Indoor cats left alone get bored, and owners want a toy that plays without them. We need an automatic cat teaser: a battery floor toy in which a furry tail darts out of a den, wags like prey and hides again. It wakes when a cat passes, plays for about ten minutes, then waits. It lives on carpet and hard floors among loose hair, and gets batted, bitten and stood on. A cat that holds the tail must neither be dragged nor break the drive. The cells may be reached only with a tool, and its screw must stay with the cover.

We make pet and toy products and sell 60,000 of these a year. Our works has moulding, a toolroom, presswork, printing, sewing, foam and textile cutting, electronics assembly and packing. Regular suppliers cover motors, castings, turned parts, springs, magnets, fasteners and cartons.

| Need | Target or limit |
|---|---|
| Works cost, without cells | €7 at most |
| Body | within a 230 mm circle, 110 mm high at most |
| Mass with cells | 450 g at most |
| Supply | 4.5 V from IEC LR6 cells (14.5 mm across, 49.2 to 50.5 mm long) |
| Power in play | about 1 W |
| Life of a set of cells | 40 sessions |
| Tail's reach beyond the body, at the tail's height | 80 mm at least |
| Tail showing when hidden | 25 mm at most |
| Hidden to fully out, fresh cells | 0.6 s at most |
| Drive's pull on a held tail | 2 N at most |
| Cat's pull along the tail | 20 N without damage |
| Cat standing on top | 60 N |
| Wakes for a cat at | 1.5 m |

---

**A long tail in a small den**

The tail must show 80 mm and then nearly vanish into a body at most 115 mm in radius. It must also wag. The cost aim allows one motor, so that motor has to do both.

| Choice | Option | At the brief's limits | Result |
|---|---|---|---|
| Tail's motion | Stiff tail on a turntable | Its tip, 190 mm from the centre, never comes inside 115 mm | Can't hide |
| | Tail on a straight slide | Hides, but wagging needs a second drive | Loses on cost |
| | Limber tail on a swinging hub | One hinge wags it and winds it in | Chosen |
| Held tail | Current cut-out alone | Stall pulls 0.18 N m / 59 mm = 3.1 N until it opens, and a cat's tug still reaches the gears | Over 2 N |
| | Toothed slip clutch | 0.08 N m / 59 mm = 1.4 N with the tail out and pulled in line | Chosen |

The tail leaves the hub tangentially, 59 mm off centre. Its tip is 181 mm along from the tangent point, so it reaches √(181² + 59²) = 190 mm from the centre. The hub swings from +30 to −135 degrees. Over the inward 135 degrees it winds in 59 mm × 2.36 rad = 139 mm. An 8 mm roller behind the left end of the slot turns the tail as it slides in. Some 25 mm stay past the roller, so that the tail finds its way out again.

**Den and floors**

The shell is a cap of a sphere of 100 mm radius, 95 mm high, which leaves a paw little to grip but the slot and the lower edge. The tail's axis lies 45 mm up, and its firm stuffing is 22 mm across. The slot runs from 31.5 to 60.5 mm, leaving 2.5 mm below the stuffing and 4.5 mm above, less at the slot's rounded upper corners.

A deck divides the den. The tail sweeps above it; cells, motor, boards and every lead lie below. The space beneath is 20 mm high, from 7 to 27 mm. A 130-size motor is 25 mm long without its shaft, so it lies flat and a crown gear turns the drive upright.

The dome's screw bosses stand on the deck, and the deck on four towers of the base. Under 60 N, a 2.2 mm ABS sphere gives about 0.4 × 60 × 100 / (2200 × 2.2²) = 0.2 mm, ignoring the slot. Each tower takes 15 N, about 14 mm outside the pan's wall. If 30 mm of the 2 mm rim works, that is 210 N mm / 20 mm³ = 10 MPa.

**Speed and torque at the hub**

A cheap brushed motor runs at 9,000 rpm free and stalls at 2.5 mN m. The train is 36/12 × 38/12 × 38/12 × 48/12 = 120.3 to 1.

- Free speed: 9,000 / 120.3 = 75 rpm, or 450 degrees a second.
- Stall: 2.5 mN m × 120.3 × 0.6 efficiency = 0.18 N m.
- Running load: 0.03 N m, an estimate to be tested. Speed is then 375 degrees a second, and 165 degrees take 0.44 s.

With one 38/12 stage fewer, stall falls to about 0.06 N m and the motor may stop before the clutch slips.

At slip, the output tooth carries 0.08 N m / 12 mm = 6.7 N, which module 0.5 acetal teeth bear: with a form factor of 0.25, 6.7 / (2.8 × 0.5 × 0.25) = 19 MPa, and 7 MPa at the running load, against about 60 MPa at yield and 25 MPa in fatigue. The compound gears and crown run on 2 mm steel pins, and the output shaft in plain moulded bores.

**Letting go, and knowing where the tail is**

A 7 N spring presses the hub onto a disc with twelve 40 degree teeth at 7.25 mm mean radius. With friction of 0.2, it slips at 7 × 7.25 × tan 51° = 63 N mm; I allow 0.06 to 0.08 N m.

Slipping shifts the hub against the shaft, so position is read from the hub itself. Two lobes on its skirt press one switch, 20 degrees before either stop. This saves an encoder. The controller then shorts the motor, and I expect it to run on 9 to 17 degrees. Behind that, a toe on the hub meets ribs on the deck.

**The tail itself**

A PA6 blade 1.2 mm thick is stiff upright and limber sideways. It is 10 mm deep at the root and 4 mm in the fur, to spread the bend. Dragged sideways, it lies on a flared cheek of 22 mm radius, strained 0.6 / 22 = 2.7%, below the 4% or so at which dry PA6 yields, and doesn't kink.

A cat's 20 N adds 20 / (4 × 1.2) = 4 MPa of plain tension to the blade's bending. The fur's neck is sewn shut behind a 10 mm button on the blade, so the pull doesn't rest on glue. The hub turns to its outer stop, where the toe takes 20 × 59 / 77 = 15 N. It stands about 7 mm out from the arm, on a section 3.4 mm wide and 4 mm high: 15 × 7 / 7.7 = 14 MPa.

**Waking and feeding it**

A passive infrared detector drawing 15 µA sits behind a seven-facet HDPE lens, which passes the infrared. A timer in the controller ends the session; its ten minutes have still to be set. A current cut-out and a resettable fuse back up the clutch. The button and lamp are underneath, out of a paw's way. But the button stands 0.9 mm out of the base, where carpet may press it, so it has to be recessed and tried on deep pile.

**Pieces, at 60,000 a year**

This volume pays for moulds, and moulded bosses, pin seats and snap-free traps replace separate brackets.

| Pieces | Material | Process and what it asks |
|---|---|---|
| Dome | ABS | Moulded; one slide for slot and sensor window |
| Base, deck, battery door, button cap, two gearbox halves | ABS | Moulded; draft, and walls mostly near 2 mm |
| Sensor lens | HDPE | Moulded |
| Pinion, crown, two compound gears, output gear, roller | Acetal | Moulded, ring gates on the bored gears and roller |
| Hub | Acetal | Moulded; side pin for the blade's screw |
| Clutch disc, tail core | PA6 | Moulded, edge gated |
| Clutch spring | Spring steel | Coiled, nickel plated |
| Two terminals, two bridges | Spring steel | Stamped, folded, nickel plated |
| Stuffing | Foam | Cut from slotted profile |
| Two sleeve and two tip panels | Pile fabric, its pile bonded into the backing | Cut flat, sewn, turned |
| Main and sensor boards | FR4 | Etched, soldered |

Motor, switches, detector, plugs, pins, feet, screws, washers and insert are bought. Two sizes of tapping screw do everything except the door.

**Leads, assembly and service**

No lead crosses the swinging joint. Forks in the base take the pull off the motor's tags and the long cell lead, and keyed plugs meet at the main board.

1. Press the contacts into the base. Close the greased gearbox round motor and gears, and screw it down.
2. Fit button, boards and plugs, then the deck, roller and clutch disc.
3. Screw the finished tail to the hub and drop both on the shaft. Add spring and washer, and drive the screw while a 4 mm key holds the shaft from below.
4. Press the lens into the dome, thread the tail through the slot, lower the dome and screw it from below.
5. Add feet, cells and door.

A worn tail is changed with the dome off: four screws, then one at the blade.

**Check against the brief**

The changes that these notes call for, above all to the hub's rim, its outer stop or cheek and the stuffing's liner, are still missing from the model that follows, and it can't be released without them.

| Target | Verdict |
|---|---|
| €7 | Not costed, which has to be done before release; one brushed motor, one position switch and moulded gears serve it |
| Body | Met: 207 mm at the widest, 95 mm high |
| 450 g | Not shown: 281 g of ABS, 69 g of cells and 95 g of all else make 445 g by estimate, too near the limit to count on. With a 2.5 mm dome it would be about 460 g, so the dome is 2.2 mm thick. The hub's curved rim and the stuffing's liner aren't in this sum, and together may add 5 g at most. Some ABS has to come out of the base or deck, and a first set be weighed |
| 4.5 V, LR6 | Met: three cells in series, each with at least 14.8 mm of width for its 14.5 mm; the two leaves at its ends give 1 mm each at 49.2 mm and 1.6 mm at 50.5 mm |
| 1 W | Not shown: 4.5 V × 0.2 A = 0.9 W in steady running, but a start can draw up to 1 A, so the mean over a session has to be measured |
| 40 sessions | To be tested; 1.8 Ah / 0.2 A = 9 h, or 54 |
| 80 mm reach | Met: about 105 mm |
| 25 mm showing | To be tested; stopping 11 degrees early leaves 11 mm more out |
| 0.6 s | To be tested; 0.44 s at running speed, without starting and braking |
| 2 N | Missed: 1.4 N with the tail out and pulled in line, but past about 80 degrees inward a taut tail runs less than 40 mm from the axis, and 0.08 N m then pulls over 2 N. The hub needs a curved rim that keeps a taut blade at least 45 mm from the axis: 0.08 N m / 45 mm = 1.8 N. Its room in the den, and how far the tail then hides, have to be worked out, and the clutch's slip torque measured. At the outer stop, a cat straight ahead pulls the tail over the outer cheek, 17 mm from the axis: 0.08 N m / 17 mm = 4.7 N. From there the controller starts the motor inward on 0.2 A at most, which gives the hub 0.03 N m, or 1.8 N. It keeps to that until the position switch lets go, 20 degrees in, and stops the motor if that takes over a second. At that point the clutch lets through 0.08 N m / 39 mm = 2.05 N, still a shade too much, and a cat 20 degrees farther left is back at 17 mm and 4.7 N. Nor is 0.03 N m more than the estimated running load, so the tail may not start. The outer stop or cheek has to be redrawn to keep the taut blade 45 mm from the axis here too; whether the tail then still wags, and how hard it pulls on a cat farther left, have to be tested |
| 20 N pull | To be tested, above all the sewn neck |
| 60 N on top | To be tested; about 10 MPa in the base's rim |
| 1.5 m wake-up | To be tested |
| Cells behind a tool | Met: screwed door, captive screw |

Other points stay open. A session ends with the tail out, because nylon left bent takes a set, so a cat can chew it at rest. Swallowed fur or foam can block its gut, so the fur's pile is bonded into its backing against plucking, and the stuffing needs a tough sewn liner, both to be proved in a chewing test. How the liner fits between foam and fur, and still lets the tail run past the roller, has to be worked out. It adds sewing, and may stiffen the tail. The slot is open to hair; only the hub's skirt, overlapping a collar, guards the shaft. Nothing guards the roller's pin, or the key's hole below the shaft; that hole needs a plug, and a run among loose hair must show whether the pin needs a shield. Braking scatter leaves about 3 degrees before a stop at worst.

design.py (build123d, millimetres) builds the pieces and their assembly, and ends with product, the parts list, where each made piece names the folder of its shop programs. Its other words: bodies: what moves as one, the first standing still; joins: how the copies of a body hold; joints: a tree, each at 0 in the pose drawn; holds_by: the pair that keeps a setting, or hand, or load; flexible: thin and springy; stops: copies that meet at the end of a range; couples: gears, screws, belts and cables; followers: pushed along until they touch; cables: drawn only; order: each copy with the way it comes from, and how far; show: about six seconds of the product at work; bends: pressed aside as the other moves; limbs: a latch, tab or flap that bends as part of its piece; yearly: how many are made in a year; spec: the ratings, loads, sizes and flows of such a product; turn: leaves its place by turning; drives: what moves each axis; tools: tool points with their payload. Part 1 of 2:

FILE: design.py
"""Fox Den automatic cat teaser: a fur tail on a swinging hub darts out of a slot in a dome, wags, and is drawn back until the end of its tip lies in the slot."""
import functools
import math

from build123d import *


DRAFT = 1.0
RIB_DRAFT = 0.5
BOSS_ROOT = 0.6  # radius where a boss meets its wall
TRAP_PLAY = 0.4  # end play of what lies trapped between two mouldings

# Dome: a spherical cap, a little square in plan, on four legs
DOME_R, DOME_H, DOME_WALL = 100, 95, 2.2
SQUARENESS = 0.05  # share of the radius lost at the legs and gained between them
RIM_Z = 1
NOTCH_Z, NOTCH_W_LOW, NOTCH_W_TOP, NOTCH_R = 10.5, 69.5, 57.5, 6
NOTCH_ANGLES = (45, 135, 225, 315)
SLOT_Z0, SLOT_Z1, SLOT_W_LOW, SLOT_W_TOP, SLOT_R_LOW, SLOT_R_TOP = 31.5, 60.5, 115, 96, 1, 25
SLIDE_Y, SLIDE_L = -63.5, 35  # the slot narrows toward this plane
EDGE_R = 0.8
LENS_D, LENS_Z, LENS_Y, LENS_TILT = 14.8, 17.6, -92.7, 12
DOME_SCREW_R, DOME_RIB_Z = 88, 44.5
LINING = DOME_WALL + 0.3  # base and deck end this far inside the skin

# Screws for plastics: thread, length, head, head height, pilot, clearance hole, boss
BIG = dict(d=2.9, length=13, head=5.5, high=2.4, pilot=2.3, clear=3.2, boss=6.2)
SMALL = dict(d=2.2, length=8, head=4.2, high=1.8, pilot=1.75, clear=2.5, boss=4.8)

# Base: a square pan whose corners point into the legs, with a rim level with the notches
WALL = 2
PAN_Z, PAN_W, PAN_SLOPE, PAN_R = 5, 144, 20, 3
FLOOR_Z = PAN_Z + WALL
TOWER_D, TOWER_BORE, TOWER_CAP = 10.2, 6.8, 1.6
FOOT_R, FOOT_D = 78, 12
DECK_POSTS = [(-14, 47), (-14, -47), (42, 26)]
MOTOR_FORK, CELL_FORK, CELL_FORK_TURN = (64, -21), (-48, 3), -50  # grips that take the pull off the solder tags
FORK_W, FORK_T, FORK_SLOT, WIRE_D = 7, 1.6, 2.8, 1
BASE_GATE_Y, DECK_GATE_Y = 91.2, 85.7  # flats at the rear, where the gates are cut off

# Bay for three IEC LR6 (AA) cells of 14.5 x 50.5 at most
CELL_D, CELL_L, CELL_PITCH, CELL_Z = 14.3, 50.3, 16, 14.2
BAY_X, BAY_W, BAY_TOP, BAY_WALL = -43.5, 3 * CELL_PITCH, 21.7, 1.6
DOOR_T, DOOR_LAP, DOOR_PLAY = 1.8, 1.2, 0.25
TONGUE_W, TONGUE_Y0, TONGUE_Y1 = 24, -35, 42
TAB_W, TAB_X, TAB_L, TAB_T = 6, 6, 3, 1.4
DOOR_SCREW_Y, DOOR_BOSS_D, DOOR_SEAT_Z, DOOR_BOSS_Z = 35.6, 9, 7.6, 9
KEEPER_T, INSERT_D, INSERT_L = 0.5, 4, 4

# Cell contacts: a plate with a folded leaf for each cell. A leaf gives 1 mm and 3 N on a cell of 49.2, 1.6 mm and 5 N on one of 50.5, and its tip lands on the plate before it yields
STRIP_T, PLATE_X, PLATE_H, PLATE_W = 0.2, 1.4, 14.6, 11
BARB, BARB_X, BARB_BITE = 0.5, 3, 0.2
LEAF_W, LEAF_ROOT, LEAF_L, LEAF_TIP, LEAF_R = 6, 1, 6, 2.4, 1.2
LEAF_RISE, LEAF_FALL, LEAF_FREE = 4, 54, 14
LUG_W, LUG_L, LUG_HOLE = 3.4, 4.4, 1.2
LEAF_MID_R = LEAF_R + STRIP_T / 2
CREST = STRIP_T + 2 * LEAF_MID_R + LEAF_L * math.sin(math.radians(LEAF_RISE))
BAY_L = CELL_L + 2 * CREST
CONTACT_SLIT = 1
CONTACTS = [(-1, CELL_PITCH, 1), (1, -CELL_PITCH, 1), (-1, -CELL_PITCH / 2, 2), (1, CELL_PITCH / 2, 2)]  # end of the bay, place across it, cells served

# Deck: a dish under the tail whose rim is the sill of the slot
DECK_Z, DECK_R, SILL_Z, SILL_R = 29, 57, 31.3, 63
WELL_D, WELL_BORE, WELL_Z = 10, 6.4, 24
GUIDE_R, GUIDE_T, GUIDE_Z, GUIDE_FROM, GUIDE_ARC = 79.5, 1.8, 40, -46, 268
COLLAR_D, COLLAR_BORE, SPIGOT_HOLE = 18.4, 15.4, 12.5
STOP_R, STOP_T, STOP_Z = 75.5, 2.4, 36  # the floor under the hub's flares passes over the outer stop
ROLLER_R, ROLLER_ANGLE, ROLLER_D, ROLLER_Z, ROLLER_L, ROLLER_CROWN, ROLLER_PIN_L = 82, 229, 8, 36, 11, 3, 20
ROLLER_BOSS_D, ROLLER_SEAT = 5.6, 2.4  # in the dome, which finds the pin blind

# Gear train, module 0.5: 36/12 x 38/12 x 38/12 x 48/12 = 120.3 to 1
MODULE, PRESSURE, SHIFT, THINNING = 0.5, 20, 0.3, 0.05
PINION_TEETH, CROWN_TEETH, WHEEL_TEETH, OUTPUT_TEETH = 12, 36, 38, 48
WHEEL_T, PINION_T, END_PLAY = 2.6, 3.2, 0.2
PIN_D, PIN_L, PIN_Z, PIN_BOSS_D, GEAR_BORE, PIN_SEAT, PIN_SLIP = 2, 16, 7.9, 4.4, 2.2, 2.08, 2.12
STAGE = MODULE * (PINION_TEETH + WHEEL_TEETH) / 2
THIRD_X = MODULE * (PINION_TEETH + OUTPUT_TEETH) / 2
SECOND_X = THIRD_X + STAGE
CROWN_X = SECOND_X + STAGE
THIRD_Z = 9.5
SECOND_Z = THIRD_Z + PINION_T - END_PLAY
CROWN_Z = SECOND_Z + PINION_T - END_PLAY
CROWN_R0, CROWN_R1, CROWN_TIP, CROWN_ROOT, CROWN_T = 8.9, 10.1, 2.65, 3.75, 1.5  # tip and root above the motor's axis
CROWN_PLAY, BACKUP_D = 0.12, 2.4  # a post backs the crown up over the mesh: lifted against it, the contact ratio is 1.2
GATE_STUB = 0.5  # the boss over the crown's middle leaves room for what stands of its ring gate
SLIM_BOSS_D = 3.7  # beside the crown's rim, which it clears by 0.55
MOTOR_X, MOTOR_Z, MOTOR_L, MOTOR_W, MOTOR_H = 57, 16, 25, 20, 15  # size 130 can
NOSE_D, NOSE_L, MOTOR_SHAFT_D, MOTOR_SHAFT_L, MOTOR_TAG_Y, MOTOR_TAG_L = 6, 1.6, 2, 9.5, 7, 3
MOTOR_PINION_X, MOTOR_PINION_L, PINION_BORE = MOTOR_X - MOTOR_SHAFT_L, 5, 1.95  # pressed on flush with the shaft's end

# Gearbox, split at the motor's axis
CASE_T, CASE_W, CASE_NECK_W, CASE_WINDOW = 1.5, 29.6, 24, 5.4
CASE_H = MOTOR_H / 2 + CASE_T
CASE_END = MOTOR_X + MOTOR_L + 0.1 + CASE_T
EAR_Y, EAR_T = 17.4, 1.6
CLOSING_EARS = [(8, EAR_Y), (49, -EAR_Y)]
MOUNTING_EARS = [(8, -EAR_Y), (49, EAR_Y)]
CASE_DOWELS = [(52.5, 9), (52.5, -9)]
CASE_PEGS = [(14, -9), (46, 9)]
JOURNAL_D, SHAFT_D, SHAFT_FLATS, THRUST_D, THRUST_Z, SPINDLE_D, RUNNING = 7, 8, 6.4, 9.6, 17, 6.2, 0.2
SPIGOT_D, SPIGOT_Z, SHAFT_BORE = 12, 28.3, 3.6
KEY_AF, KEY_DEPTH, KEY_HOLE = 4.15, 8, 5.2  # an ISO 2936 key of 4 comes up through the base, and holds the shaft against the clutch screw
JOURNAL_Z, OUTPUT_TOP = FLOOR_Z + 0.5, THIRD_Z + PINION_T - 2 * END_PLAY

# Home switch, a sealed long-stroke snap switch that lies on the gearbox and faces the hub's cam: it trips at 0.8, and a lobe presses it 1.5
HOME_X, HOME_Z, HOME_L, HOME_W, HOME_T = 14.3, 28.2, 13.3, 6.5, 5.3
HOME_POST_PITCH, HOME_POST_D, HOME_POST_L, HOME_POST_DEPTH = 8.3, 2.6, 1.5, 4.6
HOME_PLUNGER_Y, HOME_PLUNGER_D, HOME_PLUNGER_L, HOME_TRAVEL, HOME_TAG_L, HOME_TAG_PITCH = 4.1, 1.7, 2.6, 2.1, 3.5, 4
HOOD_X0, HOOD_X1, HOOD_Y0, HOOD_Y1, HOOD_Z, HOOD_T = HOME_X + 0.6, 32, -24, HOME_L / 2 - HOME_PLUNGER_Y + 0.4, HOME_Z + HOME_T + 0.3, 1.5
HOOD_STEP_Y, HOOD_MOUTH_X = HOOD_Y1 - HOME_L - 0.8, HOME_X - HOME_PLUNGER_L - 0.4
# The cam has a lobe for each end of the swing, which trips the switch 20 degrees before the stop; the braked motor runs on 9 to 17
LOBE_R, LOBE_LEAD, LOBE_RAMP, LOBE_OVER = 13.2, 31, 20, 6  # its ramp starts LOBE_LEAD degrees before the stop

# Hub and clutch: the disc sits on the shaft's flats, and the hub rides up over its teeth on the round spindle
WEB_Z, WEB_T, HUB_BOSS_D, HUB_TOP, SKIRT_D, SKIRT_T, SKIRT_Z = 38, 2, 9, 48.8, 22.6, 1.4, 29.6
ARM_ROOT_W, ARM_END_W, ARM_S, ARM_RIB_T, ARM_RIB_H = 18, 6, -36, 1.4, 4
TOE_ANGLE, TOE_R0, TOE_R1, TOE_W, TOE_Z = 187, 69, 78.5, 3.4, 32.5
DETENTS, DETENT_H, DETENT_RAMP, DETENT_TIP, DETENT_R0, DETENT_R1 = 12, 0.6, 40, 0.4, 5.5, 9
DISC_D, DISC_T = 18.6, 3
SPRING_D, SPRING_WIRE, SPRING_COILS, SPRING_FREE, SPRING_L = 11.4, 0.9, 4, 15.3, 10.5  # 7 N: the clutch slips at 0.06 to 0.08 N m
WASHER_D, WASHER_BORE, WASHER_T, PILOT_D, PILOT_H = 12, 4.3, 1, 4.1, 0.5
DISC_Z, WEB_TOP = WEB_Z - DISC_T, WEB_Z + WEB_T
COLLAR_Z, SPINDLE_Z, SHAFT_TOP = DISC_Z - 0.3, WEB_Z - 0.3, WEB_TOP + SPRING_L
THREAD_Z = SHAFT_TOP - BIG["length"]
SWING_IN, SWING_OUT, FLEX = -135, 30, 95  # at the inner stop 25 mm of the tail still lie past the roller, which leads it out again

# Tail: tangent to a circle about the hub; places along it count from that tangent point
HEADING, TAIL_OFFSET, TAIL_Z = -55, 59, 45
STEM_T, STEM_H = 1.2, 4
CORE_S0, CORE_S1, CORE_ROOT_H, TAPER_S, BEND_S = -22, 166, 2 * (TAIL_Z - WEB_TOP), 24, 27
ANCHOR_D, ANCHOR_T = 10, 1.4  # the fur's neck is sewn shut behind this button
# The blade's root is screwed to the hub between two cheeks that flare like a bell: dragged straight out of the slot it lies on the outer one, strained 2.7%
ROOT_SCREW_S, CHEEK_S, FLARE_S, CHEEK_T, CHEEK_Z, CHEEK_PLAY = -17.5, -14, -6, 1.8, 48.5, 0.1
OUTER_FLARE, INNER_FLARE = (22, 70), (50, 18)  # radius, degrees
# Fur: only the stuffed backing is firm. It passes 2.5 over the sill and 4.5 under the slot's top; outside it lies FUR_T of flat hair, and on that stand loose locks
FUR_S, SLEEVE_L, TIP_L = 28, 120, 33
BACKING_R, FUR_T, FUR_STEP, PARTING_R = 11, 2, 3, 0.35
ROOT_R, TIP_R = 6, 9  # rounding of the backing's two ends
FUR_ROWS = [(6, 1.2), (24, 1.8), (42, 2.6), (60, 3.1)]  # along the fur: how far its locks stand up
LOCKS, LOCK_L, LOCK_LOW, LOCK_FALL = 7, 18, 0.45, 0.25  # locks across a panel, length of a lock, its least height and the length of its end as shares
LOCK_STAGGER, SWIRL, SWIRL_L = 0.4, 9, 70  # shift from lock to lock as a share of the length; the hair waves so many degrees, once in that length
FUR_L, ANCHOR_S = SLEEVE_L + TIP_L, FUR_S + FUR_T
STUFFING_FROM, STUFFING_TO = FUR_T + ROOT_R, FUR_L - FUR_T - TIP_R

# Boards
PCB_T = 1.2
MAIN_AT, MAIN_L, MAIN_W, MAIN_CORNER, MAIN_Z, MAIN_HOLE = (18, -40), 50, 35, 2, 13.4, 2.5
MAIN_SCREWS = [(-21, -13.5), (21, 13.5)]
MAIN_RESTS = [(-21, 13.5), (21, -13.5)]
PH_PITCH, PH_W, PH_H, PH_BACK, PH_PIN_HOLE, PLUG_TOP = 2, 4.5, 6, 1.7, 0.75, 8  # JST PH
SOCKETS = {"Battery": (2, -19, 2, 90), "Sensor": (3, -10, -12, 0), "Drive": (4, 6, 11, 0)}  # ways, x, y, turn
BUTTON_AT, LAMP_AT, LAMP_D = (10, -6), (-3, -4), 3.4
BUTTON_L, BUTTON_W, BUTTON_Z, BUTTON_PLAY = 14, 9, 4.1, 0.5
TACT_W, TACT_BODY, TACT_H, TACT_TRAVEL = 6, 3.4, 4.3, 0.25
BUTTON_TRAVEL = BUTTON_PLAY + TACT_TRAVEL
SENSOR_Y, SENSOR_L, SENSOR_H, SENSOR_CORNER, HOLDER_Z, CHEEK_X = -78, 24, 18, 1, 24, 7.6
PIR_D, PIR_H, PIR_PINS, PIR_PIN_HOLE = 8.2, 4.5, [(-2.54, 0), (0, -2.54), (2.54, 0)], 0.7  # TO-5 can
SENSOR_WIRES, WIRE_HOLE = [(-3.6, 6.6), (0, 6.6), (3.6, 6.6)], 0.6
LENS_FLANGE_D, LENS_FLANGE_T, LENS_SEAT, LENS_WALL = 19, 0.9, 2.66, 0.9
LENS_FLAT, CRUSH_RIBS, CRUSH_ARC, CRUSH_L, CRUSH_TIGHT = 8.3, 6, 12, 1.2, 0.08  # a flat clocks the flange, and ribs hold the lens in its window while the dome is lowered
LENS_R, FACET_R, FACET_PITCH, FACET_T, FACET_WEB = 22, 10, 4.8, 1.6, 1.15  # biconvex facets with their focus at 9.7, on the detector

ON_FLOOR = (Align.CENTER, Align.CENTER, Align.MIN)


def polar(r, angle):
    return r * math.cos(math.radians(angle)), r * math.sin(math.radians(angle))


def taper(depth):
    """What a drafted post or hole loses in width over that depth."""
    return 2 * depth * math.tan(math.radians(RIB_DRAFT))


def on_main(x, y):
    return MAIN_AT[0] + x, MAIN_AT[1] + y


DOME_SCREWS = [polar(DOME_SCREW_R, a) for a in NOTCH_ANGLES]
FEET = [polar(FOOT_R, a - 45) for a in NOTCH_ANGLES]
ROLLER_AT = polar(ROLLER_R, ROLLER_ANGLE)
PINS = [(THIRD_X, 0), (SECOND_X, 0), (CROWN_X, 0)]
DOOR_SCREW = (BAY_X, DOOR_SCREW_Y)
TAB_XS = (BAY_X - TAB_X, BAY_X + TAB_X)
LENS_PLACE = Plane((0, LENS_Y, LENS_Z), x_dir=(1, 0, 0), z_dir=(0, -1, 0)).location


def post(d, z0, z1, at=((0, 0),), draft=RIB_DRAFT, mode=Mode.ADD):
    """Round posts of diameter d at z0 that narrow toward z1."""
    height = abs(z1 - z0)
    radii = (d / 2, d / 2 - height * math.tan(math.radians(draft)))
    with Locations(*[(x, y, min(z0, z1)) for x, y in at]):
        if draft:
            Cone(*(radii if z1 > z0 else radii[::-1]), height, align=ON_FLOOR, mode=mode)
        else:
            Cylinder(d / 2, height, align=ON_FLOOR, mode=mode)


def boss(d, z0, z1, at=((0, 0),), draft=RIB_DRAFT, root=BOSS_ROOT):
    """Posts that stand on a wall at z0, with a rounded root."""
    up = math.copysign(root, z1 - z0)
    side = [(d / 2 - abs(z - z0) * math.tan(math.radians(draft)), z) for z in (z0 + up, z1)]
    with BuildPart(mode=Mode.PRIVATE) as one:
        with BuildSketch(Plane.XZ):
            with BuildLine():
                Polyline(*side, (0, z1), (0, z0), (d / 2 + root, z0))
                TangentArc((d / 2 + root, z0), side[0], tangent=(-1, 0))
            make_face()
        revolve(axis=Axis.Z)
    with Locations(*at):
        add(one.part)


def bore(d, z0, z1, at=((0, 0),), draft=0, lead=0):
    """Round holes that open at z0, with a lead-in there."""
    post(d, z0, z1, at, draft, Mode.SUBTRACT)
    if lead:
        post(d + 2 * lead, z0, z0 + math.copysign(lead, z1 - z0), at, 45, Mode.SUBTRACT)


def pad(sketch, z0, z1, draft=RIB_DRAFT, mode=Mode.ADD):
    """The sketch, at z0, drawn toward z1 with draft."""
    way = 1 if z1 > z0 else -1
    for face in sketch.faces():
        face = face if face.normal_at().Z * way > 0 else -face
        extrude(Pos(0, 0, z0) * face, amount=abs(z1 - z0), taper=draft, mode=mode)


def rectangle(x0, x1, y0, y1, radius=0):
    with BuildSketch() as outline:
        with Locations(((x0 + x1) / 2, (y0 + y1) / 2)):
            Rectangle(abs(x1 - x0), abs(y1 - y0))
        if radius:
            fillet(outline.vertices(), radius)
    return outline.sketch


def bar(start, end, width):
    """A rib's plan between two points."""
    way = Vector(end) - Vector(start)
    with BuildSketch() as outline:
        with Locations(Vector(start) + way / 2):
            Rectangle(way.length, width, rotation=math.degrees(math.atan2(way.Y, way.X)))
    return outline.sketch


# ---------------------------------------------------------------- shell

def dome_section(inset, tilt):
    sine, cosine = math.sin(math.radians(tilt)), math.cos(math.radians(tilt))
    z = DOME_H - DOME_R + (DOME_R - inset) * cosine
    angles = range(90, 450, 10)
    points = [(*polar((DOME_R - inset) * sine - SQUARENESS * DOME_R * sine ** 2 * math.cos(math.radians(4 * a)), a), z) for a in angles]
    return Wire([Edge.make_spline(points, periodic=True, parameters=list(range(len(points) + 1)))])


@functools.cache
def dome_body(inset=0):
    """The solid under the dome's skin, or under a surface so far inside it."""
    return Solid.make_loft([*(dome_section(inset, tilt) for tilt in range(90, 0, -6)), Vertex(0, 0, DOME_H - inset)])


def slot_outline(grow=0):
    with BuildSketch() as outline:
        Polygon((-SLOT_W_LOW / 2, SLOT_Z0), (SLOT_W_LOW / 2, SLOT_Z0), (SLOT_W_TOP / 2, SLOT_Z1), (-SLOT_W_TOP / 2, SLOT_Z1), align=None)
        fillet(outline.vertices().group_by(Axis.Y)[-1], SLOT_R_TOP)
        fillet(outline.vertices().group_by(Axis.Y)[0], SLOT_R_LOW)
        if grow:
            offset(amount=grow)
    return outline.sketch


def slot_cutter():
    rise = SLIDE_L * math.tan(math.radians(RIB_DRAFT))
    with BuildPart() as cutter:
        loft([Plane.XZ.offset(-SLIDE_Y) * slot_outline(-rise / 2), Plane.XZ.offset(SLIDE_L - SLIDE_Y) * slot_outline(rise / 2)], ruled=True)
    return cutter.part


def notch_cutter():
    """All under the dome's lower edge, across one diagonal."""
    half = DOME_R / 2
    edge = [(half, RIM_Z), (NOTCH_W_LOW / 2, RIM_Z), (NOTCH_W_TOP / 2, NOTCH_Z)]
    with BuildPart() as cutter:
        with BuildSketch(Plane.XZ) as outline:
            Polygon((-half, -DOME_R), (half, -DOME_R), *edge, *[(-x, z) for x, z in edge[::-1]], align=None)
            fillet([v for v in outline.vertices() if abs(v.X) < half - 1], NOTCH_R)
        extrude(amount=2 * DOME_R, both=True)
    return cutter.part


def make_dome():
    with BuildPart() as inside:  # screw bosses with their ribs, and the seat of the roller's pin
        post(BIG["boss"], SILL_Z, SLOT_Z1, DOME_SCREWS, -RIB_DRAFT)
        for angle in NOTCH_ANGLES:
            pad(bar(polar(DOME_SCREW_R + 2, angle), polar(DOME_R, angle), 1.2), SILL_Z + 1, DOME_RIB_Z, -RIB_DRAFT)
        bore(BIG["pilot"] + 0.1, SILL_Z, SLOT_Z1, DOME_SCREWS, RIB_DRAFT, lead=0.4)
        post(ROLLER_BOSS_D, ROLLER_Z + ROLLER_L + TRAP_PLAY, SLOT_Z1, [ROLLER_AT], -RIB_DRAFT)
        bore(ROLLER_SEAT, ROLLER_Z + ROLLER_L + TRAP_PLAY, SILL_Z - 1 + ROLLER_PIN_L + TRAP_PLAY, [ROLLER_AT], lead=0.9)
    with BuildPart() as room:
        add(dome_body(DOME_WALL))
        add(inside.part, mode=Mode.SUBTRACT)
    with BuildPart() as dome:
        add(dome_body())
        add(slot_cutter(), mode=Mode.SUBTRACT)
        skin = dome.faces().sort_by(SortBy.AREA)[-1]
        fillet([e for e in skin.edges() if e.center().Y < SLIDE_Y and e.center().Z > SLOT_Z0 - 1], EDGE_R)
        add(room.part, mode=Mode.SUBTRACT)
        with Locations(*[Rot(0, 0, a) for a in NOTCH_ANGLES[:2]]):
            add(notch_cutter(), mode=Mode.SUBTRACT)
        split(bisect_by=Plane.XY.offset(RIM_Z))
        with Locations(LENS_PLACE):
            Cylinder(LENS_D / 2, 6 * DOME_WALL, mode=Mode.SUBTRACT)
    return dome.part


LENS_WALL_PLANE = Plane.XY.rotated((-LENS_TILT, 0, 0))
LENS_CENTRE = LENS_WALL_PLANE.offset(0.2 - LENS_R)


def facets(distance, mode=Mode.ADD):
    """Seven spheres, so far from the cap's centre."""
    lean = math.degrees(math.asin(FACET_PITCH / LENS_R))
    with Locations(LENS_CENTRE):
        with Locations(Location(), *[Rot(0, 0, a) * Rot(0, lean, 0) for a in range(30, 390, 60)]):
            with Locations((0, 0, distance)):
                Sphere(FACET_R, rotation=(90, 90, 0), mode=mode)


def make_sensor_lens():
    """Seven facets on a cap that leans with the dome's wall; z points out through the window."""
    barrel, seat = (LENS_D - RUNNING) / 2, LENS_WALL_PLANE.offset(-LENS_SEAT)
    with BuildPart() as lens:
        facets(LENS_R - FACET_R)
        with BuildPart(mode=Mode.INTERSECT):
            Cylinder(barrel, 4 * LENS_D)
            for angle in range(0, 360, 360 // CRUSH_RIBS):  # crush ribs with a lead-in
                foot = -LENS_SEAT / math.cos(math.radians(LENS_TILT)) - polar(barrel, angle)[1] * math.tan(math.radians(LENS_TILT))
                root, crest = barrel - 0.2, (LENS_D + CRUSH_TIGHT) / 2
                with BuildSketch(Plane.XZ.rotated((0, 0, angle - CRUSH_ARC / 2))):
                    Polygon((root, foot - 1), (crest, foot - 1), (crest, foot + CRUSH_L), (root, foot + CRUSH_L + 0.5), align=None)
                revolve(axis=Axis.Z, revolution_arc=CRUSH_ARC)
        split(bisect_by=seat)
        with BuildSketch(seat):  # flange
            with Locations((0, LENS_SEAT * math.tan(math.radians(LENS_TILT)))):
                Circle(LENS_FLANGE_D / 2)
                with Locations((0, LENS_FLAT)):
                    Rectangle(LENS_FLANGE_D, LENS_FLANGE_D, align=(Align.CENTER, Align.MIN), mode=Mode.SUBTRACT)
        extrude(amount=LENS_FLANGE_T, dir=(0, 0, -1))
        with BuildPart(mode=Mode.SUBTRACT):
            with Locations(LENS_CENTRE):
                Sphere(LENS_R - FACET_WEB, rotation=(90, 90, 0))
            Cylinder(barrel - LENS_WALL, LENS_D, mode=Mode.INTERSECT)
            facets(LENS_R - FACET_T + FACET_R, Mode.SUBTRACT)
    return lens.part


def door_outline(grow=0):
    half_w, half_l = BAY_W / 2 + DOOR_LAP + grow, BAY_L / 2 + DOOR_LAP + grow
    with BuildSketch() as outline:
        add(rectangle(BAY_X - half_w, BAY_X + half_w, -half_l, half_l, 2 + grow))
        add(rectangle(BAY_X - TONGUE_W / 2 - grow, BAY_X + TONGUE_W / 2 + grow, TONGUE_Y0 - grow, TONGUE_Y1 + grow, 2 + grow))
    return outline.sketch


def pan_outline(z, inset=0):
    width = PAN_W + 2 * ((z - PAN_Z) * math.tan(math.radians(PAN_SLOPE)) - inset)
    with BuildSketch() as outline:
        Rectangle(width, width, rotation=45)
    return outline.sketch


def pan(z0, z1, inset=0):
    with BuildPart() as block:
        pad(pan_outline(z1, inset), z1, z0, PAN_SLOPE)
        fillet(block.edges().group_by(Axis.Z)[0], PAN_R - inset)
    return block.part


def make_base():
    rim_top, shelf = NOTCH_Z + WALL, SILL_Z - WALL
    ledge, end = PAN_Z + DOOR_T, BAY_L / 2
    insert_z = DOOR_BOSS_Z + KEEPER_T
    sensor_z = LENS_Z - SENSOR_H / 2
    with BuildPart() as base:
        pad(rectangle(-DOME_R, DOME_R, -DOME_R, DOME_R), NOTCH_Z, rim_top, 0)
        add(pan(PAN_Z, NOTCH_Z))
        add(pan(FLOOR_Z, rim_top, WALL), mode=Mode.SUBTRACT)
        add(dome_body(LINING), mode=Mode.INTERSECT)
        split(bisect_by=Plane.XZ.offset(-BASE_GATE_Y))
        # towers for the dome's screws
        boss(TOWER_D, rim_top, shelf, DOME_SCREWS, DRAFT)
        bore(TOWER_BORE, NOTCH_Z, shelf - TOWER_CAP, DOME_SCREWS, DRAFT)
        bore(BIG["clear"], shelf - TOWER_CAP, shelf, DOME_SCREWS)
        # rings that place the feet
        post(FOOT_D + 3, PAN_Z, PAN_Z - 0.8, FEET, 0)
        bore(FOOT_D + 0.4, PAN_Z - 0.8, PAN_Z, FEET)
        # cell bay, with the door's rebate and the boss for its screw
        pad(door_outline(WALL), FLOOR_Z, ledge + WALL, 0)
        pad(rectangle(BAY_X - BAY_W / 2 - BAY_WALL, BAY_X + BAY_W / 2 + BAY_WALL, -end - BAY_WALL, end + BAY_WALL, 1.5), ledge + WALL, BAY_TOP + BAY_WALL)
        post(DOOR_BOSS_D + 0.4 + 2 * BAY_WALL, ledge + WALL, insert_z + BAY_WALL, [DOOR_SCREW], 0)
        post(2 * INSERT_D, insert_z + BAY_WALL, insert_z + INSERT_L + 2.6, [DOOR_SCREW])
        pad(door_outline(DOOR_PLAY), PAN_Z, ledge, 0, Mode.SUBTRACT)
        bore(DOOR_BOSS_D + 0.4, ledge, insert_z, [DOOR_SCREW])
        bore(INSERT_D, insert_z, insert_z + INSERT_L + 1.2, [DOOR_SCREW])
        for x in TAB_XS:
            pad(rectangle(x - TAB_W / 2 - 0.3, x + TAB_W / 2 + 0.3, TONGUE_Y0 - TAB_L - 0.5, TONGUE_Y0 + 4.2), FLOOR_Z, ledge + WALL, 0, Mode.SUBTRACT)
            pad(rectangle(x - TAB_W / 2 - 0.3, x + TAB_W / 2 + 0.3, TONGUE_Y0 - DOOR_PLAY, TONGUE_Y0 + 4.2), ledge, FLOOR_Z, 0, Mode.SUBTRACT)
        pad(rectangle(BAY_X - BAY_W / 2, BAY_X + BAY_W / 2, 2 * CONTACT_SLIT - end, end - 2 * CONTACT_SLIT, 0.6), ledge, BAY_TOP, RIB_DRAFT, Mode.SUBTRACT)
        for x in (BAY_X - CELL_PITCH / 2, BAY_X + CELL_PITCH / 2):
            pad(bar((x, -CELL_PITCH), (x, CELL_PITCH), 1.2), BAY_TOP, CELL_Z)
        # T-slots for the contacts, whose barbs bite into their ends
        for side, across, cells in CONTACTS:
            x, half = BAY_X + across, plate_width(cells) / 2
            pad(rectangle(x - half - BARB + BARB_BITE, x + half + BARB - BARB_BITE, side * (end + taper(BAY_TOP - ledge) / 2), side * (end - CONTACT_SLIT)), ledge, BAY_TOP, RIB_DRAFT, Mode.SUBTRACT)
            pad(rectangle(x - half + 1, x + half - 1, side * (end - CONTACT_SLIT / 2), side * (end - 3 * CONTACT_SLIT)), ledge, BAY_TOP, RIB_DRAFT, Mode.SUBTRACT)
            if cells == 1:
                pad(rectangle(x - LUG_W / 2 - 0.3, x + LUG_W / 2 + 0.3, side * end, side * (end - CONTACT_SLIT)), BAY_TOP, BAY_TOP + BAY_WALL, 0, Mode.SUBTRACT)
        # posts for deck, gearbox and main board
        boss(BIG["boss"], FLOOR_Z, WELL_Z, DECK_POSTS)
        bore(BIG["pilot"] + 0.1, WELL_Z, FLOOR_Z + 2, DECK_POSTS, RIB_DRAFT, lead=0.4)
        boss(SMALL["boss"], FLOOR_Z, MOTOR_Z - EAR_T, MOUNTING_EARS, root=BOSS_ROOT / 2)
        bore(SMALL["pilot"], MOTOR_Z - EAR_T, FLOOR_Z, MOUNTING_EARS, lead=0.3)
        post(2.8, FLOOR_Z, FLOOR_Z + CASE_T, CASE_PEGS, 5)
        boss(SMALL["boss"], FLOOR_Z, MAIN_Z, [on_main(*p) for p in MAIN_SCREWS])
        bore(SMALL["pilot"], MAIN_Z, PAN_Z + 1, [on_main(*p) for p in MAIN_SCREWS], lead=0.3)
        boss(2.6, FLOOR_Z, MAIN_Z, [on_main(*p) for p in MAIN_RESTS])
        # button and lamp
        pad(Pos(on_main(*BUTTON_AT)) * button_outline(0.2), PAN_Z, FLOOR_Z, 0, Mode.SUBTRACT)
        bore(LAMP_D, PAN_Z, FLOOR_Z, [on_main(*LAMP_AT)])
        # way for the key that holds the output shaft
        bore(KEY_HOLE, PAN_Z, FLOOR_Z)
        # holder of the sensor board; its cheeks trap the lens's flange
        with BuildPart():
            for side in (-1, 1):
                pad(rectangle(side * CHEEK_X, side * (SENSOR_L / 2 + 2), SENSOR_Y - PCB_T - 1.7, SENSOR_Y + 1.7), FLOOR_Z, LENS_Z - 2)
                pad(rectangle(side * CHEEK_X, side * (CHEEK_X + 1.6), LENS_Y + 2, SENSOR_Y), FLOOR_Z, HOLDER_Z)
            pad(rectangle(-SENSOR_L / 2 - 0.4, SENSOR_L / 2 + 0.4, SENSOR_Y - PCB_T - 0.25, SENSOR_Y + 0.25), HOLDER_Z, sensor_z, RIB_DRAFT, Mode.SUBTRACT)
            split(bisect_by=Plane(LENS_PLACE * LENS_WALL_PLANE.location).offset(-LENS_SEAT - LENS_FLANGE_T - RUNNING), keep=Keep.BOTTOM)
        # forks for the motor's leads and the cells' long lead
        for place, foot, top in ((Pos(MOTOR_FORK), FLOOR_Z, MOTOR_Z), (Pos(CELL_FORK) * Rot(0, 0, CELL_FORK_TURN), BAY_TOP + BAY_WALL, BAY_TOP + BAY_WALL + FORK_SLOT)):
            pad(place * rectangle(-FORK_T / 2, FORK_T / 2, -FORK_W / 2, FORK_W / 2, 0.5), foot, top)
            pad(place * rectangle(-FORK_T, FORK_T, -WIRE_D / 2, WIRE_D / 2), top, top - FORK_SLOT, 0, Mode.SUBTRACT)
    return base.part


def make_battery_door():
    top = PAN_Z + DOOR_T
    with BuildPart() as door:
        pad(door_outline(), PAN_Z, top, 0)
        post(DOOR_BOSS_D, top, DOOR_BOSS_Z, [DOOR_SCREW], 0)
        bore(6.2, PAN_Z, DOOR_SEAT_Z, [DOOR_SCREW])
        bore(3.4, DOOR_SEAT_Z, DOOR_BOSS_Z, [DOOR_SCREW])
        for x in TAB_XS:
            pad(rectangle(x - TAB_W / 2, x + TAB_W / 2, TONGUE_Y0, TONGUE_Y0 + 2), top, FLOOR_Z + DOOR_PLAY, 0)
            pad(rectangle(x - TAB_W / 2, x + TAB_W / 2, TONGUE_Y0 - TAB_L, TONGUE_Y0 + 2), FLOOR_Z + DOOR_PLAY, FLOOR_Z + DOOR_PLAY + TAB_T, 0)
        chamfer(door.edges().group_by(Axis.Y)[0].sort_by(Axis.Z).filter_by(Axis.X).group_by(Axis.Z)[0], 0.5)
    return door.part


def dish(top):
    """All under the deck's face, or under a surface with its sill at that height."""
    floor = top - SILL_Z + DECK_Z
    with BuildPart() as under:
        with BuildSketch(Plane.XZ):
            Polygon((0, 0), (2 * DOME_R, 0), (2 * DOME_R, top), (SILL_R, top), (DECK_R, floor), (0, floor), align=None)
        revolve(axis=Axis.Z)
    return under.part


def hood_room(grow=0):
    with BuildSketch() as outline:
        add(rectangle(HOOD_MOUTH_X - grow, HOOD_X1 + grow, HOOD_STEP_Y - grow, HOOD_Y1 + grow))
        add(rectangle(HOOD_X0 + HOOD_T - grow, HOOD_X1 + grow, HOOD_Y0 - grow, HOOD_STEP_Y))
    return outline.sketch


def make_deck():
    under = DECK_Z - WALL
    with BuildPart() as deck:
        add(dish(SILL_Z))
        add(dish(SILL_Z - WALL), mode=Mode.SUBTRACT)
        add(dome_body(LINING), mode=Mode.INTERSECT)
        split(bisect_by=Plane.XZ.offset(-DECK_GATE_Y))
        # guide wall, which keeps the fur off the dome's bosses
        with BuildSketch(Plane.XZ.rotated((0, 0, GUIDE_FROM))):
            with Locations((GUIDE_R + GUIDE_T / 2, SILL_Z)):
                Trapezoid(GUIDE_T, GUIDE_Z - SILL_Z, 90 - DRAFT, align=(Align.CENTER, Align.MIN))
        revolve(axis=Axis.Z, revolution_arc=GUIDE_ARC)
        post(2 * GUIDE_T, SILL_Z, GUIDE_Z, [polar(GUIDE_R + GUIDE_T / 2, GUIDE_FROM + a) for a in (0, GUIDE_ARC)], DRAFT)
        # stops of the hub's toe, braced by the guide wall
        for swing, side in ((SWING_IN, -1), (SWING_OUT, 1)):
            pad(Rot(0, 0, TOE_ANGLE + swing) * rectangle(STOP_R, GUIDE_R + GUIDE_T / 2, side * TOE_W / 2, side * (TOE_W / 2 + STOP_T), 0.6), SILL_Z, STOP_Z)
        # collar that catches the clutch disc under a blow, and the hole for the gearbox's spigot
        boss(COLLAR_D, DECK_Z, COLLAR_Z)
        bore(COLLAR_BORE, COLLAR_Z, DECK_Z, draft=RIB_DRAFT)
        bore(SPIGOT_HOLE, under, DECK_Z, draft=RIB_DRAFT, lead=0.5)
        # screw wells, screw holes and the foot of the roller's pin
        boss(WELL_D, under, WELL_Z, DECK_POSTS, DRAFT)
        bore(WELL_BORE, DECK_Z, WELL_Z + TOWER_CAP, DECK_POSTS, DRAFT)
        bore(BIG["clear"], WELL_Z, DECK_Z, DECK_POSTS)
        bore(BIG["clear"], under, SILL_Z, DOME_SCREWS)
        boss(SMALL["boss"], SILL_Z, ROLLER_Z, [ROLLER_AT])
        bore(PIN_SLIP, ROLLER_Z, SILL_Z - 1, [ROLLER_AT], lead=0.3)
        # hood over the home switch and its leads, open toward the cam
        pad(rectangle(HOOD_X0, HOOD_X1 + HOOD_T, HOOD_Y0 - HOOD_T, HOOD_Y1 + HOOD_T), DECK_Z, HOOD_Z + HOOD_T)
        pad(hood_room(), under, HOOD_Z, RIB_DRAFT, Mode.SUBTRACT)
        # ribs that keep the sensor board down
        for x in (-CHEEK_X - 2, CHEEK_X + 2):
            pad(bar((x, SENSOR_Y - 3), (x, SENSOR_Y + 2), 1.4), SILL_Z - WALL, LENS_Z + SENSOR_H / 2 + TRAP_PLAY)
    return deck.part


def make_guide_roller():
    with BuildPart() as roller:
        post(ROLLER_D, ROLLER_L - ROLLER_CROWN, 0, draft=DRAFT)
        post(ROLLER_D, ROLLER_L - ROLLER_CROWN, ROLLER_L, draft=15)
        bore(PIN_SLIP + taper(ROLLER_L), 0, ROLLER_L, draft=RIB_DRAFT, lead=0.3)
    return roller.part


# ---------------------------------------------------------------- drive

def involute(angle):
    return math.tan(angle) - angle


def half_tooth(teeth, shift, r):
    """Half the angle, in radians, that an involute tooth fills at radius r."""
    pressure, pitch_r = math.radians(PRESSURE), MODULE * teeth / 2
    thickness = MODULE * (math.pi / 2 + 2 * shift * math.tan(pressure)) - THINNING
    return thickness / (2 * pitch_r) + involute(pressure) - involute(math.acos(min(1, pitch_r * math.cos(pressure) / r)))


def gear_outline(teeth, phase=0):
    """Pinions are shifted out and wheels in. A pinion has a tooth on +x, a wheel a gap."""
    shift = SHIFT if teeth == PINION_TEETH else -SHIFT
    pitch_r, step = MODULE * teeth / 2, 360 / teeth
    root, base, tip = pitch_r + MODULE * (shift - 1.25), pitch_r * math.cos(math.radians(PRESSURE)), pitch_r + MODULE * min(1 + shift, 1.2)
    flank = [(r, math.degrees(half_tooth(teeth, shift, r))) for r in (root, (base + tip) / 2 - 0.15, tip)]
    with BuildSketch() as outline:
        with BuildLine():
            for k in range(teeth):
                middle = phase + step * (k + 0.5 * (shift < 0))
                rising, falling = ([polar(r, middle + side * a) for r, a in flank] for side in (-1, 1))
                ThreePointArc(*rising)
                Line(rising[-1], falling[-1])
                ThreePointArc(*falling[::-1])
                Line(falling[0], polar(root, middle + step - flank[0][1]))
        make_face()
    return outline.sketch


def make_motor_pinion():
    with BuildPart() as pinion:
        extrude(gear_outline(PINION_TEETH), amount=MOTOR_PINION_L, dir=(0, 0, 1))
        bore(PINION_BORE, 0, MOTOR_PINION_L, lead=0.3)
    return pinion.part


def crown_section(r):
    """A face gear's tooth at radius r is the rack that the motor's pinion rolls on there."""
    rolling = r * PINION_TEETH / CROWN_TEETH
    slope = math.tan(math.acos(MODULE * PINION_TEETH / 2 * math.cos(math.radians(PRESSURE)) / rolling))
    half = rolling * (math.pi / PINION_TEETH - half_tooth(PINION_TEETH, SHIFT, rolling)) - THINNING
    side = [(half + (h - rolling) * slope, MOTOR_Z - CROWN_Z + h) for h in (CROWN_TIP, CROWN_ROOT)]
    with BuildSketch(Plane.YZ.offset(r)) as section:
        Polygon(*side, *[(-y, z) for y, z in side[::-1]], align=None)
    return section.sketch


def make_crown_gear():
    disc = MOTOR_Z - CROWN_Z + CROWN_ROOT
    with BuildPart() as tooth:
        loft([crown_section(CROWN_R0), crown_section(CROWN_R1 - 0.1)], ruled=True)
    with BuildPart() as gear:
        extrude(gear_outline(PINION_TEETH), amount=disc, dir=(0, 0, 1))
        post(2 * CROWN_R1, disc, disc + CROWN_T, draft=0)
        with PolarLocations(0, CROWN_TEETH, 180 / CROWN_TEETH):
            add(tooth.part)
        bore(GEAR_BORE, 0, disc + CROWN_T, lead=0.3)
    return gear.part


def make_compound_gear():
    with BuildPart() as gear:
        pad(gear_outline(PINION_TEETH), 0, PINION_T, 0)
        pad(gear_outline(WHEEL_TEETH), PINION_T, PINION_T + WHEEL_T, 0)
        bore(GEAR_BORE, 0, PINION_T + WHEEL_T, lead=0.3)
    return gear.part


def make_output_gear():
    with BuildPart() as gear:
        post(JOURNAL_D, THIRD_Z, JOURNAL_Z, draft=0)
        chamfer(gear.edges().sort_by(Axis.Z)[0], 0.3)
        pad(gear_outline(OUTPUT_TEETH, -HEADING), THIRD_Z, OUTPUT_TOP, 0)
        boss(THRUST_D, OUTPUT_TOP, THRUST_Z)
        post(SHAFT_D, THRUST_Z, SPINDLE_Z)
        for side in (-1, 1):  # flats that drive the clutch disc, which sits on their shoulders
            pad(rectangle(-SHAFT_D, SHAFT_D, side * SHAFT_FLATS / 2, side * SHAFT_D), DISC_Z, SPINDLE_Z, -RIB_DRAFT, Mode.SUBTRACT)
        post(SPINDLE_D, SPINDLE_Z, SHAFT_TOP)
        chamfer(gear.edges().sort_by(Axis.Z)[-1], 0.3)
        with BuildSketch(mode=Mode.PRIVATE) as socket:
            RegularPolygon((KEY_AF + taper(KEY_DEPTH) / 2) / 2, 6, major_radius=False)
        pad(socket.sketch, JOURNAL_Z, JOURNAL_Z + KEY_DEPTH, RIB_DRAFT, Mode.SUBTRACT)
        post(KEY_HOLE, JOURNAL_Z, JOURNAL_Z + 0.6, draft=45, mode=Mode.SUBTRACT)
        bore(SHAFT_BORE, JOURNAL_Z + KEY_DEPTH, THREAD_Z, draft=RIB_DRAFT)
        post(PILOT_D, SHAFT_TOP, SHAFT_TOP + PILOT_H, draft=0)  # centres the washer
        bore(BIG["d"] + 0.1, SHAFT_TOP + PILOT_H, SHAFT_TOP)
        bore(BIG["pilot"] + 0.2, SHAFT_TOP, THREAD_Z, draft=RIB_DRAFT, lead=0.25)
    return gear.part


def case_outline(inset=0):
    half, neck = CASE_W / 2 - inset, CASE_NECK_W / 2 - inset
    with BuildSketch() as outline:
        with BuildLine():
            Polyline((0, -half), (MOTOR_X - inset, -half), (MOTOR_X - inset, -neck), (CASE_END - inset, -neck),
                     (CASE_END - inset, neck), (MOTOR_X - inset, neck), (MOTOR_X - inset, half), (0, half))
            ThreePointArc((0, half), (-half, 0), (0, -half))
        make_face()
    return outline.sketch


def case_half(way):
    """The gearbox's shell below (-1) or above (1) the motor's axis, with the seat of a size 130 motor."""
    inner, outer = MOTOR_Z + way * MOTOR_H / 2, MOTOR_Z + way * CASE_H
    half = CASE_W / 2 - CASE_T
    with BuildPart() as case:
        pad(case_outline(), MOTOR_Z, outer, DRAFT)
        with BuildSketch(mode=Mode.PRIVATE) as chamber:
            add(case_outline(CASE_T))
            add(rectangle(MOTOR_X - CASE_T, CASE_END, -half, half), mode=Mode.SUBTRACT)
        pad(chamber.sketch, MOTOR_Z, inner, DRAFT, Mode.SUBTRACT)
        pad(rectangle(MOTOR_X - 0.1, CASE_END - CASE_T + 0.1, -MOTOR_W / 2 - 0.25, MOTOR_W / 2 + 0.25), MOTOR_Z, inner + way * 0.1, RIB_DRAFT, Mode.SUBTRACT)
        pad(rectangle(CASE_END - 3, CASE_END + 1, -MOTOR_TAG_Y - 1.6, MOTOR_TAG_Y + 1.6), MOTOR_Z, MOTOR_Z + way * CASE_WINDOW, 3, Mode.SUBTRACT)
        with Locations((MOTOR_X, 0, MOTOR_Z)):
            Cylinder(NOSE_D / 2 + 0.02, 4, rotation=(0, 90, 0), mode=Mode.SUBTRACT)
        post(4.4, MOTOR_Z, inner, CASE_DOWELS, -RIB_DRAFT)
    return case.part


def ear(x, y, z0, z1):
    """A lug on the gearbox's wall."""
    post(SMALL["boss"], z0, z1, [(x, y)], 0)
    pad(bar((x, y), (x, math.copysign(CASE_W / 2 - 0.7, y)), SMALL["boss"]), z0, z1, 0)


def make_lower_case():
    floor = FLOOR_Z + CASE_T
    with BuildPart() as case:
        add(case_half(-1))
        for at, top in zip(PINS, (THIRD_Z, SECOND_Z, CROWN_Z)):
            boss(PIN_BOSS_D + taper(top - floor), floor, top, [at])
            bore(PIN_SEAT + taper(top - PIN_Z), top, PIN_Z, [at], RIB_DRAFT, lead=0.3)
        post(JOURNAL_D + 3, floor, THIRD_Z - END_PLAY, draft=0)
        bore(JOURNAL_D + RUNNING, THIRD_Z - END_PLAY, FLOOR_Z, lead=0.3)
        bore(3, FLOOR_Z, floor, CASE_PEGS)
        bore(PIN_SLIP + 0.04, MOTOR_Z, floor + 1, CASE_DOWELS, RIB_DRAFT, lead=0.3)
        for x, y in MOUNTING_EARS:
            ear(x, y, MOTOR_Z, MOTOR_Z - EAR_T)
        bore(SMALL["clear"], MOTOR_Z, MOTOR_Z - EAR_T, MOUNTING_EARS)
        for x, y in CLOSING_EARS:
            post(SMALL["boss"], MOTOR_Z, FLOOR_Z + 1, [(x, y)])
            pad(bar((x, y), (x, math.copysign(CASE_W / 2 - 0.7, y)), 3), MOTOR_Z, FLOOR_Z + 1)
        bore(SMALL["pilot"] + 0.05, MOTOR_Z, FLOOR_Z + 2, CLOSING_EARS, RIB_DRAFT, lead=0.3)
    return case.part


HOME_POSTS = [(HOME_X + HOME_POST_DEPTH, k * HOME_POST_PITCH / 2 - HOME_PLUNGER_Y) for k in (-1, 1)]


def make_upper_case():
    roof, top = MOTOR_Z + MOTOR_H / 2, MOTOR_Z + CASE_H
    spur_h = PINION_T + WHEEL_T + 1.5 * END_PLAY
    crown_top = MOTOR_Z + CROWN_ROOT + CROWN_T + CROWN_PLAY
    bosses = ((PIN_BOSS_D, THIRD_Z + spur_h), (SLIM_BOSS_D, SECOND_Z + spur_h), (PIN_BOSS_D, crown_top + GATE_STUB))
    with BuildPart() as case:
        add(case_half(1))
        post(PIN_BOSS_D, top, top + TRAP_PLAY, PINS, 45)
        for at, (d, z) in zip(PINS, bosses):
            boss(d, roof, z, [at])
            bore(PIN_SLIP + taper(roof - z), z, PIN_Z + PIN_L + TRAP_PLAY, [at], RIB_DRAFT, lead=0.3)
        boss(BACKUP_D, roof, crown_top, [(CROWN_X + CROWN_R0, 0)])
        boss(SHAFT_D + 3.3, roof, THRUST_Z + END_PLAY)
        boss(SPIGOT_D, top, SPIGOT_Z)
        chamfer(case.edges().sort_by(Axis.Z)[-1], 0.4)
        bore(SHAFT_D + RUNNING, THRUST_Z + END_PLAY, SPIGOT_Z, draft=RIB_DRAFT, lead=0.4)
        bore(PIN_D, top, MOTOR_Z + 3, CASE_DOWELS, RIB_DRAFT)
        post(PIN_D, MOTOR_Z, MOTOR_Z - 2.2, CASE_DOWELS, 0)
        post(PIN_D, MOTOR_Z - 2.2, MOTOR_Z - 2.5, CASE_DOWELS, 45)
        for x, y in CLOSING_EARS:
            ear(x, y, MOTOR_Z, MOTOR_Z + EAR_T)
        bore(SMALL["clear"], MOTOR_Z, MOTOR_Z + EAR_T, CLOSING_EARS)
        # sockets for the posts of the home switch, which the deck's hood keeps down
        post(2 * HOME_POST_D, top, HOME_Z, HOME_POSTS, DRAFT)
        bore(HOME_POST_D + RUNNING, HOME_Z, top + 0.5, HOME_POSTS, RIB_DRAFT, lead=0.2)
    return case.part

def detents(mode, z):
    """Radial teeth that point up from z."""
    spread = DETENT_H / math.tan(math.radians(DETENT_RAMP))
    longer = 0.2 * (mode == Mode.SUBTRACT)
    with BuildPart(mode=Mode.PRIVATE) as tooth:
        with BuildSketch(Plane.YZ.offset(DETENT_R0 - longer)):
            Polygon((DETENT_TIP / 2 + spread, z), (DETENT_TIP / 2, z + DETENT_H), (-DETENT_TIP / 2, z + DETENT_H), (-DETENT_TIP / 2 - spread, z), align=None)
        extrude(amount=DETENT_R1 - DETENT_R0 + 2 * longer)
    with PolarLocations(0, DETENTS):
        add(tooth.part, mode=mode)


def make_clutch_disc():
    with BuildPart() as disc:
        post(DISC_D, 0, DISC_T, draft=0)
        with BuildSketch():
            Circle((SHAFT_D - taper(DISC_Z - THRUST_Z) + RUNNING) / 2)
            Rectangle(2 * SHAFT_D, SHAFT_FLATS + 0.15, mode=Mode.INTERSECT)
        extrude(amount=DISC_T, mode=Mode.SUBTRACT)
        detents(Mode.ADD, DISC_T)
    return disc.part


def make_clutch_spring():
    with BuildPart() as spring:
        post(SPRING_D, 0, SPRING_L, draft=0)
        bore(SPRING_D - 2 * SPRING_WIRE, 0, SPRING_L)
    return spring.part


def arm_outline(inset=0):
    """From the hub's skirt to the tail's root."""
    out = -TAIL_OFFSET - ARM_END_W / 2
    across = Vector(TAIL_OFFSET, (ARM_S + FLARE_S) / 2).normalized() * (ARM_ROOT_W / 2 - inset)
    front, back, near = FLARE_S - inset, ARM_S + inset, out + ARM_END_W
    with BuildSketch() as outline:
        Polygon((across.X, across.Y), (-across.X, -across.Y), (back, near), (back, out + inset), (front, out + inset), (front, near), align=None)
    return outline.sketch


def cam_outline():
    """A lobe for each stop; the switch lies at 0 degrees from the hub."""
    with BuildSketch() as outline:
        for stop, side in ((SWING_IN, -1), (SWING_OUT, 1)):
            foot, crest, end = (side * lead - stop - HEADING for lead in (LOBE_LEAD, LOBE_LEAD - LOBE_RAMP, -LOBE_OVER))
            inside = SKIRT_D / 2 - SKIRT_T / 2
            with BuildLine():
                Polyline(polar(LOBE_R, end), polar(inside, end), (0, 0), polar(inside, foot), polar(SKIRT_D / 2 - 0.1, foot))
                ThreePointArc(polar(SKIRT_D / 2 - 0.1, foot), polar((SKIRT_D / 2 + LOBE_R) / 2, (foot + crest) / 2), polar(LOBE_R, crest))
                ThreePointArc(polar(LOBE_R, crest), polar(LOBE_R, (crest + end) / 2), polar(LOBE_R, end))
            make_face()
    return outline.sketch


def flare_point(side, share, depth):
    """On the inner (1) or outer (-1) cheek: so far round its flare, and so deep behind the face that the blade lies on."""
    radius, angle = INNER_FLARE if side > 0 else OUTER_FLARE
    x, y = polar(radius - depth, angle * share - 90)
    return FLARE_S + x, -TAIL_OFFSET + side * (STEM_T / 2 + CHEEK_PLAY * (side < 0) + radius + y)


def cheek_outline(side, start, inset=0):
    face, back = ([flare_point(side, share, depth) for share in (0, 0.5, 1)] for depth in (inset, CHEEK_T - inset))
    with BuildSketch() as outline:
        with BuildLine():
            Polyline(face[0], (start + inset, face[0][1]), (start + inset, back[0][1]), back[0])
            ThreePointArc(*face)
            ThreePointArc(*back)
            TangentArc(face[-1], back[-1], tangent=polar(1, side * (INNER_FLARE if side > 0 else OUTER_FLARE)[1]))
        make_face()
    return outline.sketch


def boss_pocket(grow=0):
    """Cores out the screw's boss from below."""
    half = SMALL["boss"] / 2 - ARM_RIB_T + grow
    return rectangle(ROOT_SCREW_S - half, ROOT_SCREW_S + half, ARM_END_W / 2 - TAIL_OFFSET - grow, SMALL["length"] - TAIL_OFFSET - 0.2 + grow, 0.5)


ROOT_SCREW = Plane((ROOT_SCREW_S, -TAIL_OFFSET - STEM_T / 2, TAIL_Z), z_dir=(0, -1, 0)).location


def make_hub():  # x points along the tail
    inner = -TAIL_OFFSET + STEM_T / 2
    with BuildPart() as hub:
        pad(arm_outline(), WEB_Z, WEB_Z - ARM_RIB_H)
        pad(arm_outline(ARM_RIB_T), WEB_Z - ARM_RIB_H, WEB_Z, RIB_DRAFT, Mode.SUBTRACT)
        post(SKIRT_D, WEB_Z, SKIRT_Z)
        pad(cam_outline(), WEB_Z, SKIRT_Z)
        bore(SKIRT_D - 2 * SKIRT_T, SKIRT_Z, WEB_Z, draft=RIB_DRAFT)
        pad(Rot(0, 0, TOE_ANGLE - HEADING) * rectangle(TOE_R0, TOE_R1, -TOE_W / 2, TOE_W / 2), WEB_Z, TOE_Z)
        post(SKIRT_D, WEB_Z, WEB_TOP, draft=0)
        pad(arm_outline(), WEB_Z, WEB_TOP, 0)
        boss(HUB_BOSS_D, WEB_TOP, HUB_TOP, root=BOSS_ROOT / 2)
        bore(SPINDLE_D + RUNNING, WEB_Z, HUB_TOP, draft=RIB_DRAFT, lead=0.3)
        detents(Mode.SUBTRACT, WEB_Z)
        # floor under the flares, the cheeks, the blade's end stop and the screw's boss
        with BuildSketch(mode=Mode.PRIVATE) as floor:
            Polygon((CHEEK_S, -TAIL_OFFSET - ARM_END_W / 2), flare_point(-1, 1.05, CHEEK_T + 0.3), flare_point(-1, 1.05, -0.3),
                    flare_point(1, 1.05, -0.3), flare_point(1, 1.05, CHEEK_T + 0.3), (CHEEK_S, 2 * ARM_END_W - TAIL_OFFSET), align=None)
        pad(floor.sketch, WEB_Z, WEB_TOP, 0)
        for side, start in ((1, CORE_S0 - CHEEK_T / 2), (-1, CHEEK_S)):
            loft([Pos(0, 0, z) * cheek_outline(side, start, taper(z - WEB_TOP) / 2) for z in (WEB_TOP, CHEEK_Z)], ruled=True)
        pad(rectangle(CORE_S0 - CHEEK_T, CORE_S0 - RUNNING, inner - 2 * STEM_T, inner + CHEEK_T + 0.3), WEB_TOP, CHEEK_Z)
        pad(rectangle(ROOT_SCREW_S - SMALL["boss"] / 2, ROOT_SCREW_S + SMALL["boss"] / 2, inner + 1, inner + SMALL["length"] + 0.6), WEB_TOP, TAIL_Z + SMALL["boss"] / 2)
        pad(boss_pocket(), WEB_Z, TAIL_Z - SMALL["boss"] / 2, RIB_DRAFT, Mode.SUBTRACT)
        with BuildSketch(Plane.YZ.offset(CHEEK_S)):  # lead-in for the blade
            with Locations((-TAIL_OFFSET, CHEEK_Z)):
                Rectangle(2, 2, rotation=45)
        extrude(amount=FLARE_S - CHEEK_S + 4, mode=Mode.SUBTRACT)
        with Locations(ROOT_SCREW):
            bore(SMALL["pilot"], 0, -SMALL["length"] - 0.6)
            post(SMALL["pilot"] + 0.8, -STEM_T, -STEM_T - 0.4, draft=45, mode=Mode.SUBTRACT)
    return hub.part


# ---------------------------------------------------------------- tail

def make_tail_core():
    """A nylon blade, stiff upright and limber sideways, deeper toward its root so that it bends evenly: x along the tail, z through its thickness."""
    side = [(CORE_S0, CORE_ROOT_H / 2), (FLARE_S, CORE_ROOT_H / 2), (TAPER_S, STEM_H / 2), (CORE_S1, STEM_H / 2)]
    with BuildPart() as core:
        with BuildSketch() as outline:
            Polygon(*[(x, -y) for x, y in side], *side[::-1], align=None)
            fillet(outline.vertices().group_by(Axis.X)[-1], 1.8)  # blunt end
            fillet(outline.vertices().group_by(Axis.X)[0], 1)
            with Locations((ROOT_SCREW_S, 0)):  # eye for the screw
                Circle(SMALL["clear"] / 2, mode=Mode.SUBTRACT)
        extrude(amount=STEM_T / 2, both=True)
        with BuildSketch():  # button inside the fur's neck, which takes a cat's pull
            Polygon((ANCHOR_S, 0), (ANCHOR_S + ANCHOR_T, 0), (ANCHOR_S + ANCHOR_T - 0.2, ANCHOR_D / 2), (ANCHOR_S + 0.2, ANCHOR_D / 2), align=None)
        revolve(axis=Axis.X)
    return core.part


def make_tail_stuffing():  # fills the backing, and its slot fits the blade
    with BuildPart() as foam:
        with BuildSketch():
            Circle(BACKING_R)
            Rectangle(STEM_H, STEM_T, mode=Mode.SUBTRACT)
        extrude(amount=STUFFING_TO - STUFFING_FROM)
    return foam.part


def lock_height(k, z):
    """Each lock swells toward the tip, and the next starts under its end."""
    row = min(max(z, FUR_ROWS[0][0]), FUR_ROWS[-1][0])
    (z0, h0), (z1, h1) = next(pair for pair in zip(FUR_ROWS, FUR_ROWS[1:]) if row <= pair[1][0])
    phase = (z / LOCK_L + LOCK_STAGGER * k) % 1
    swell = LOCK_LOW + (1 - LOCK_LOW) * min(phase / (1 - LOCK_FALL), (1 - phase) / LOCK_FALL)
    return swell * (h0 + (h1 - h0) * (row - z0) / (z1 - z0))
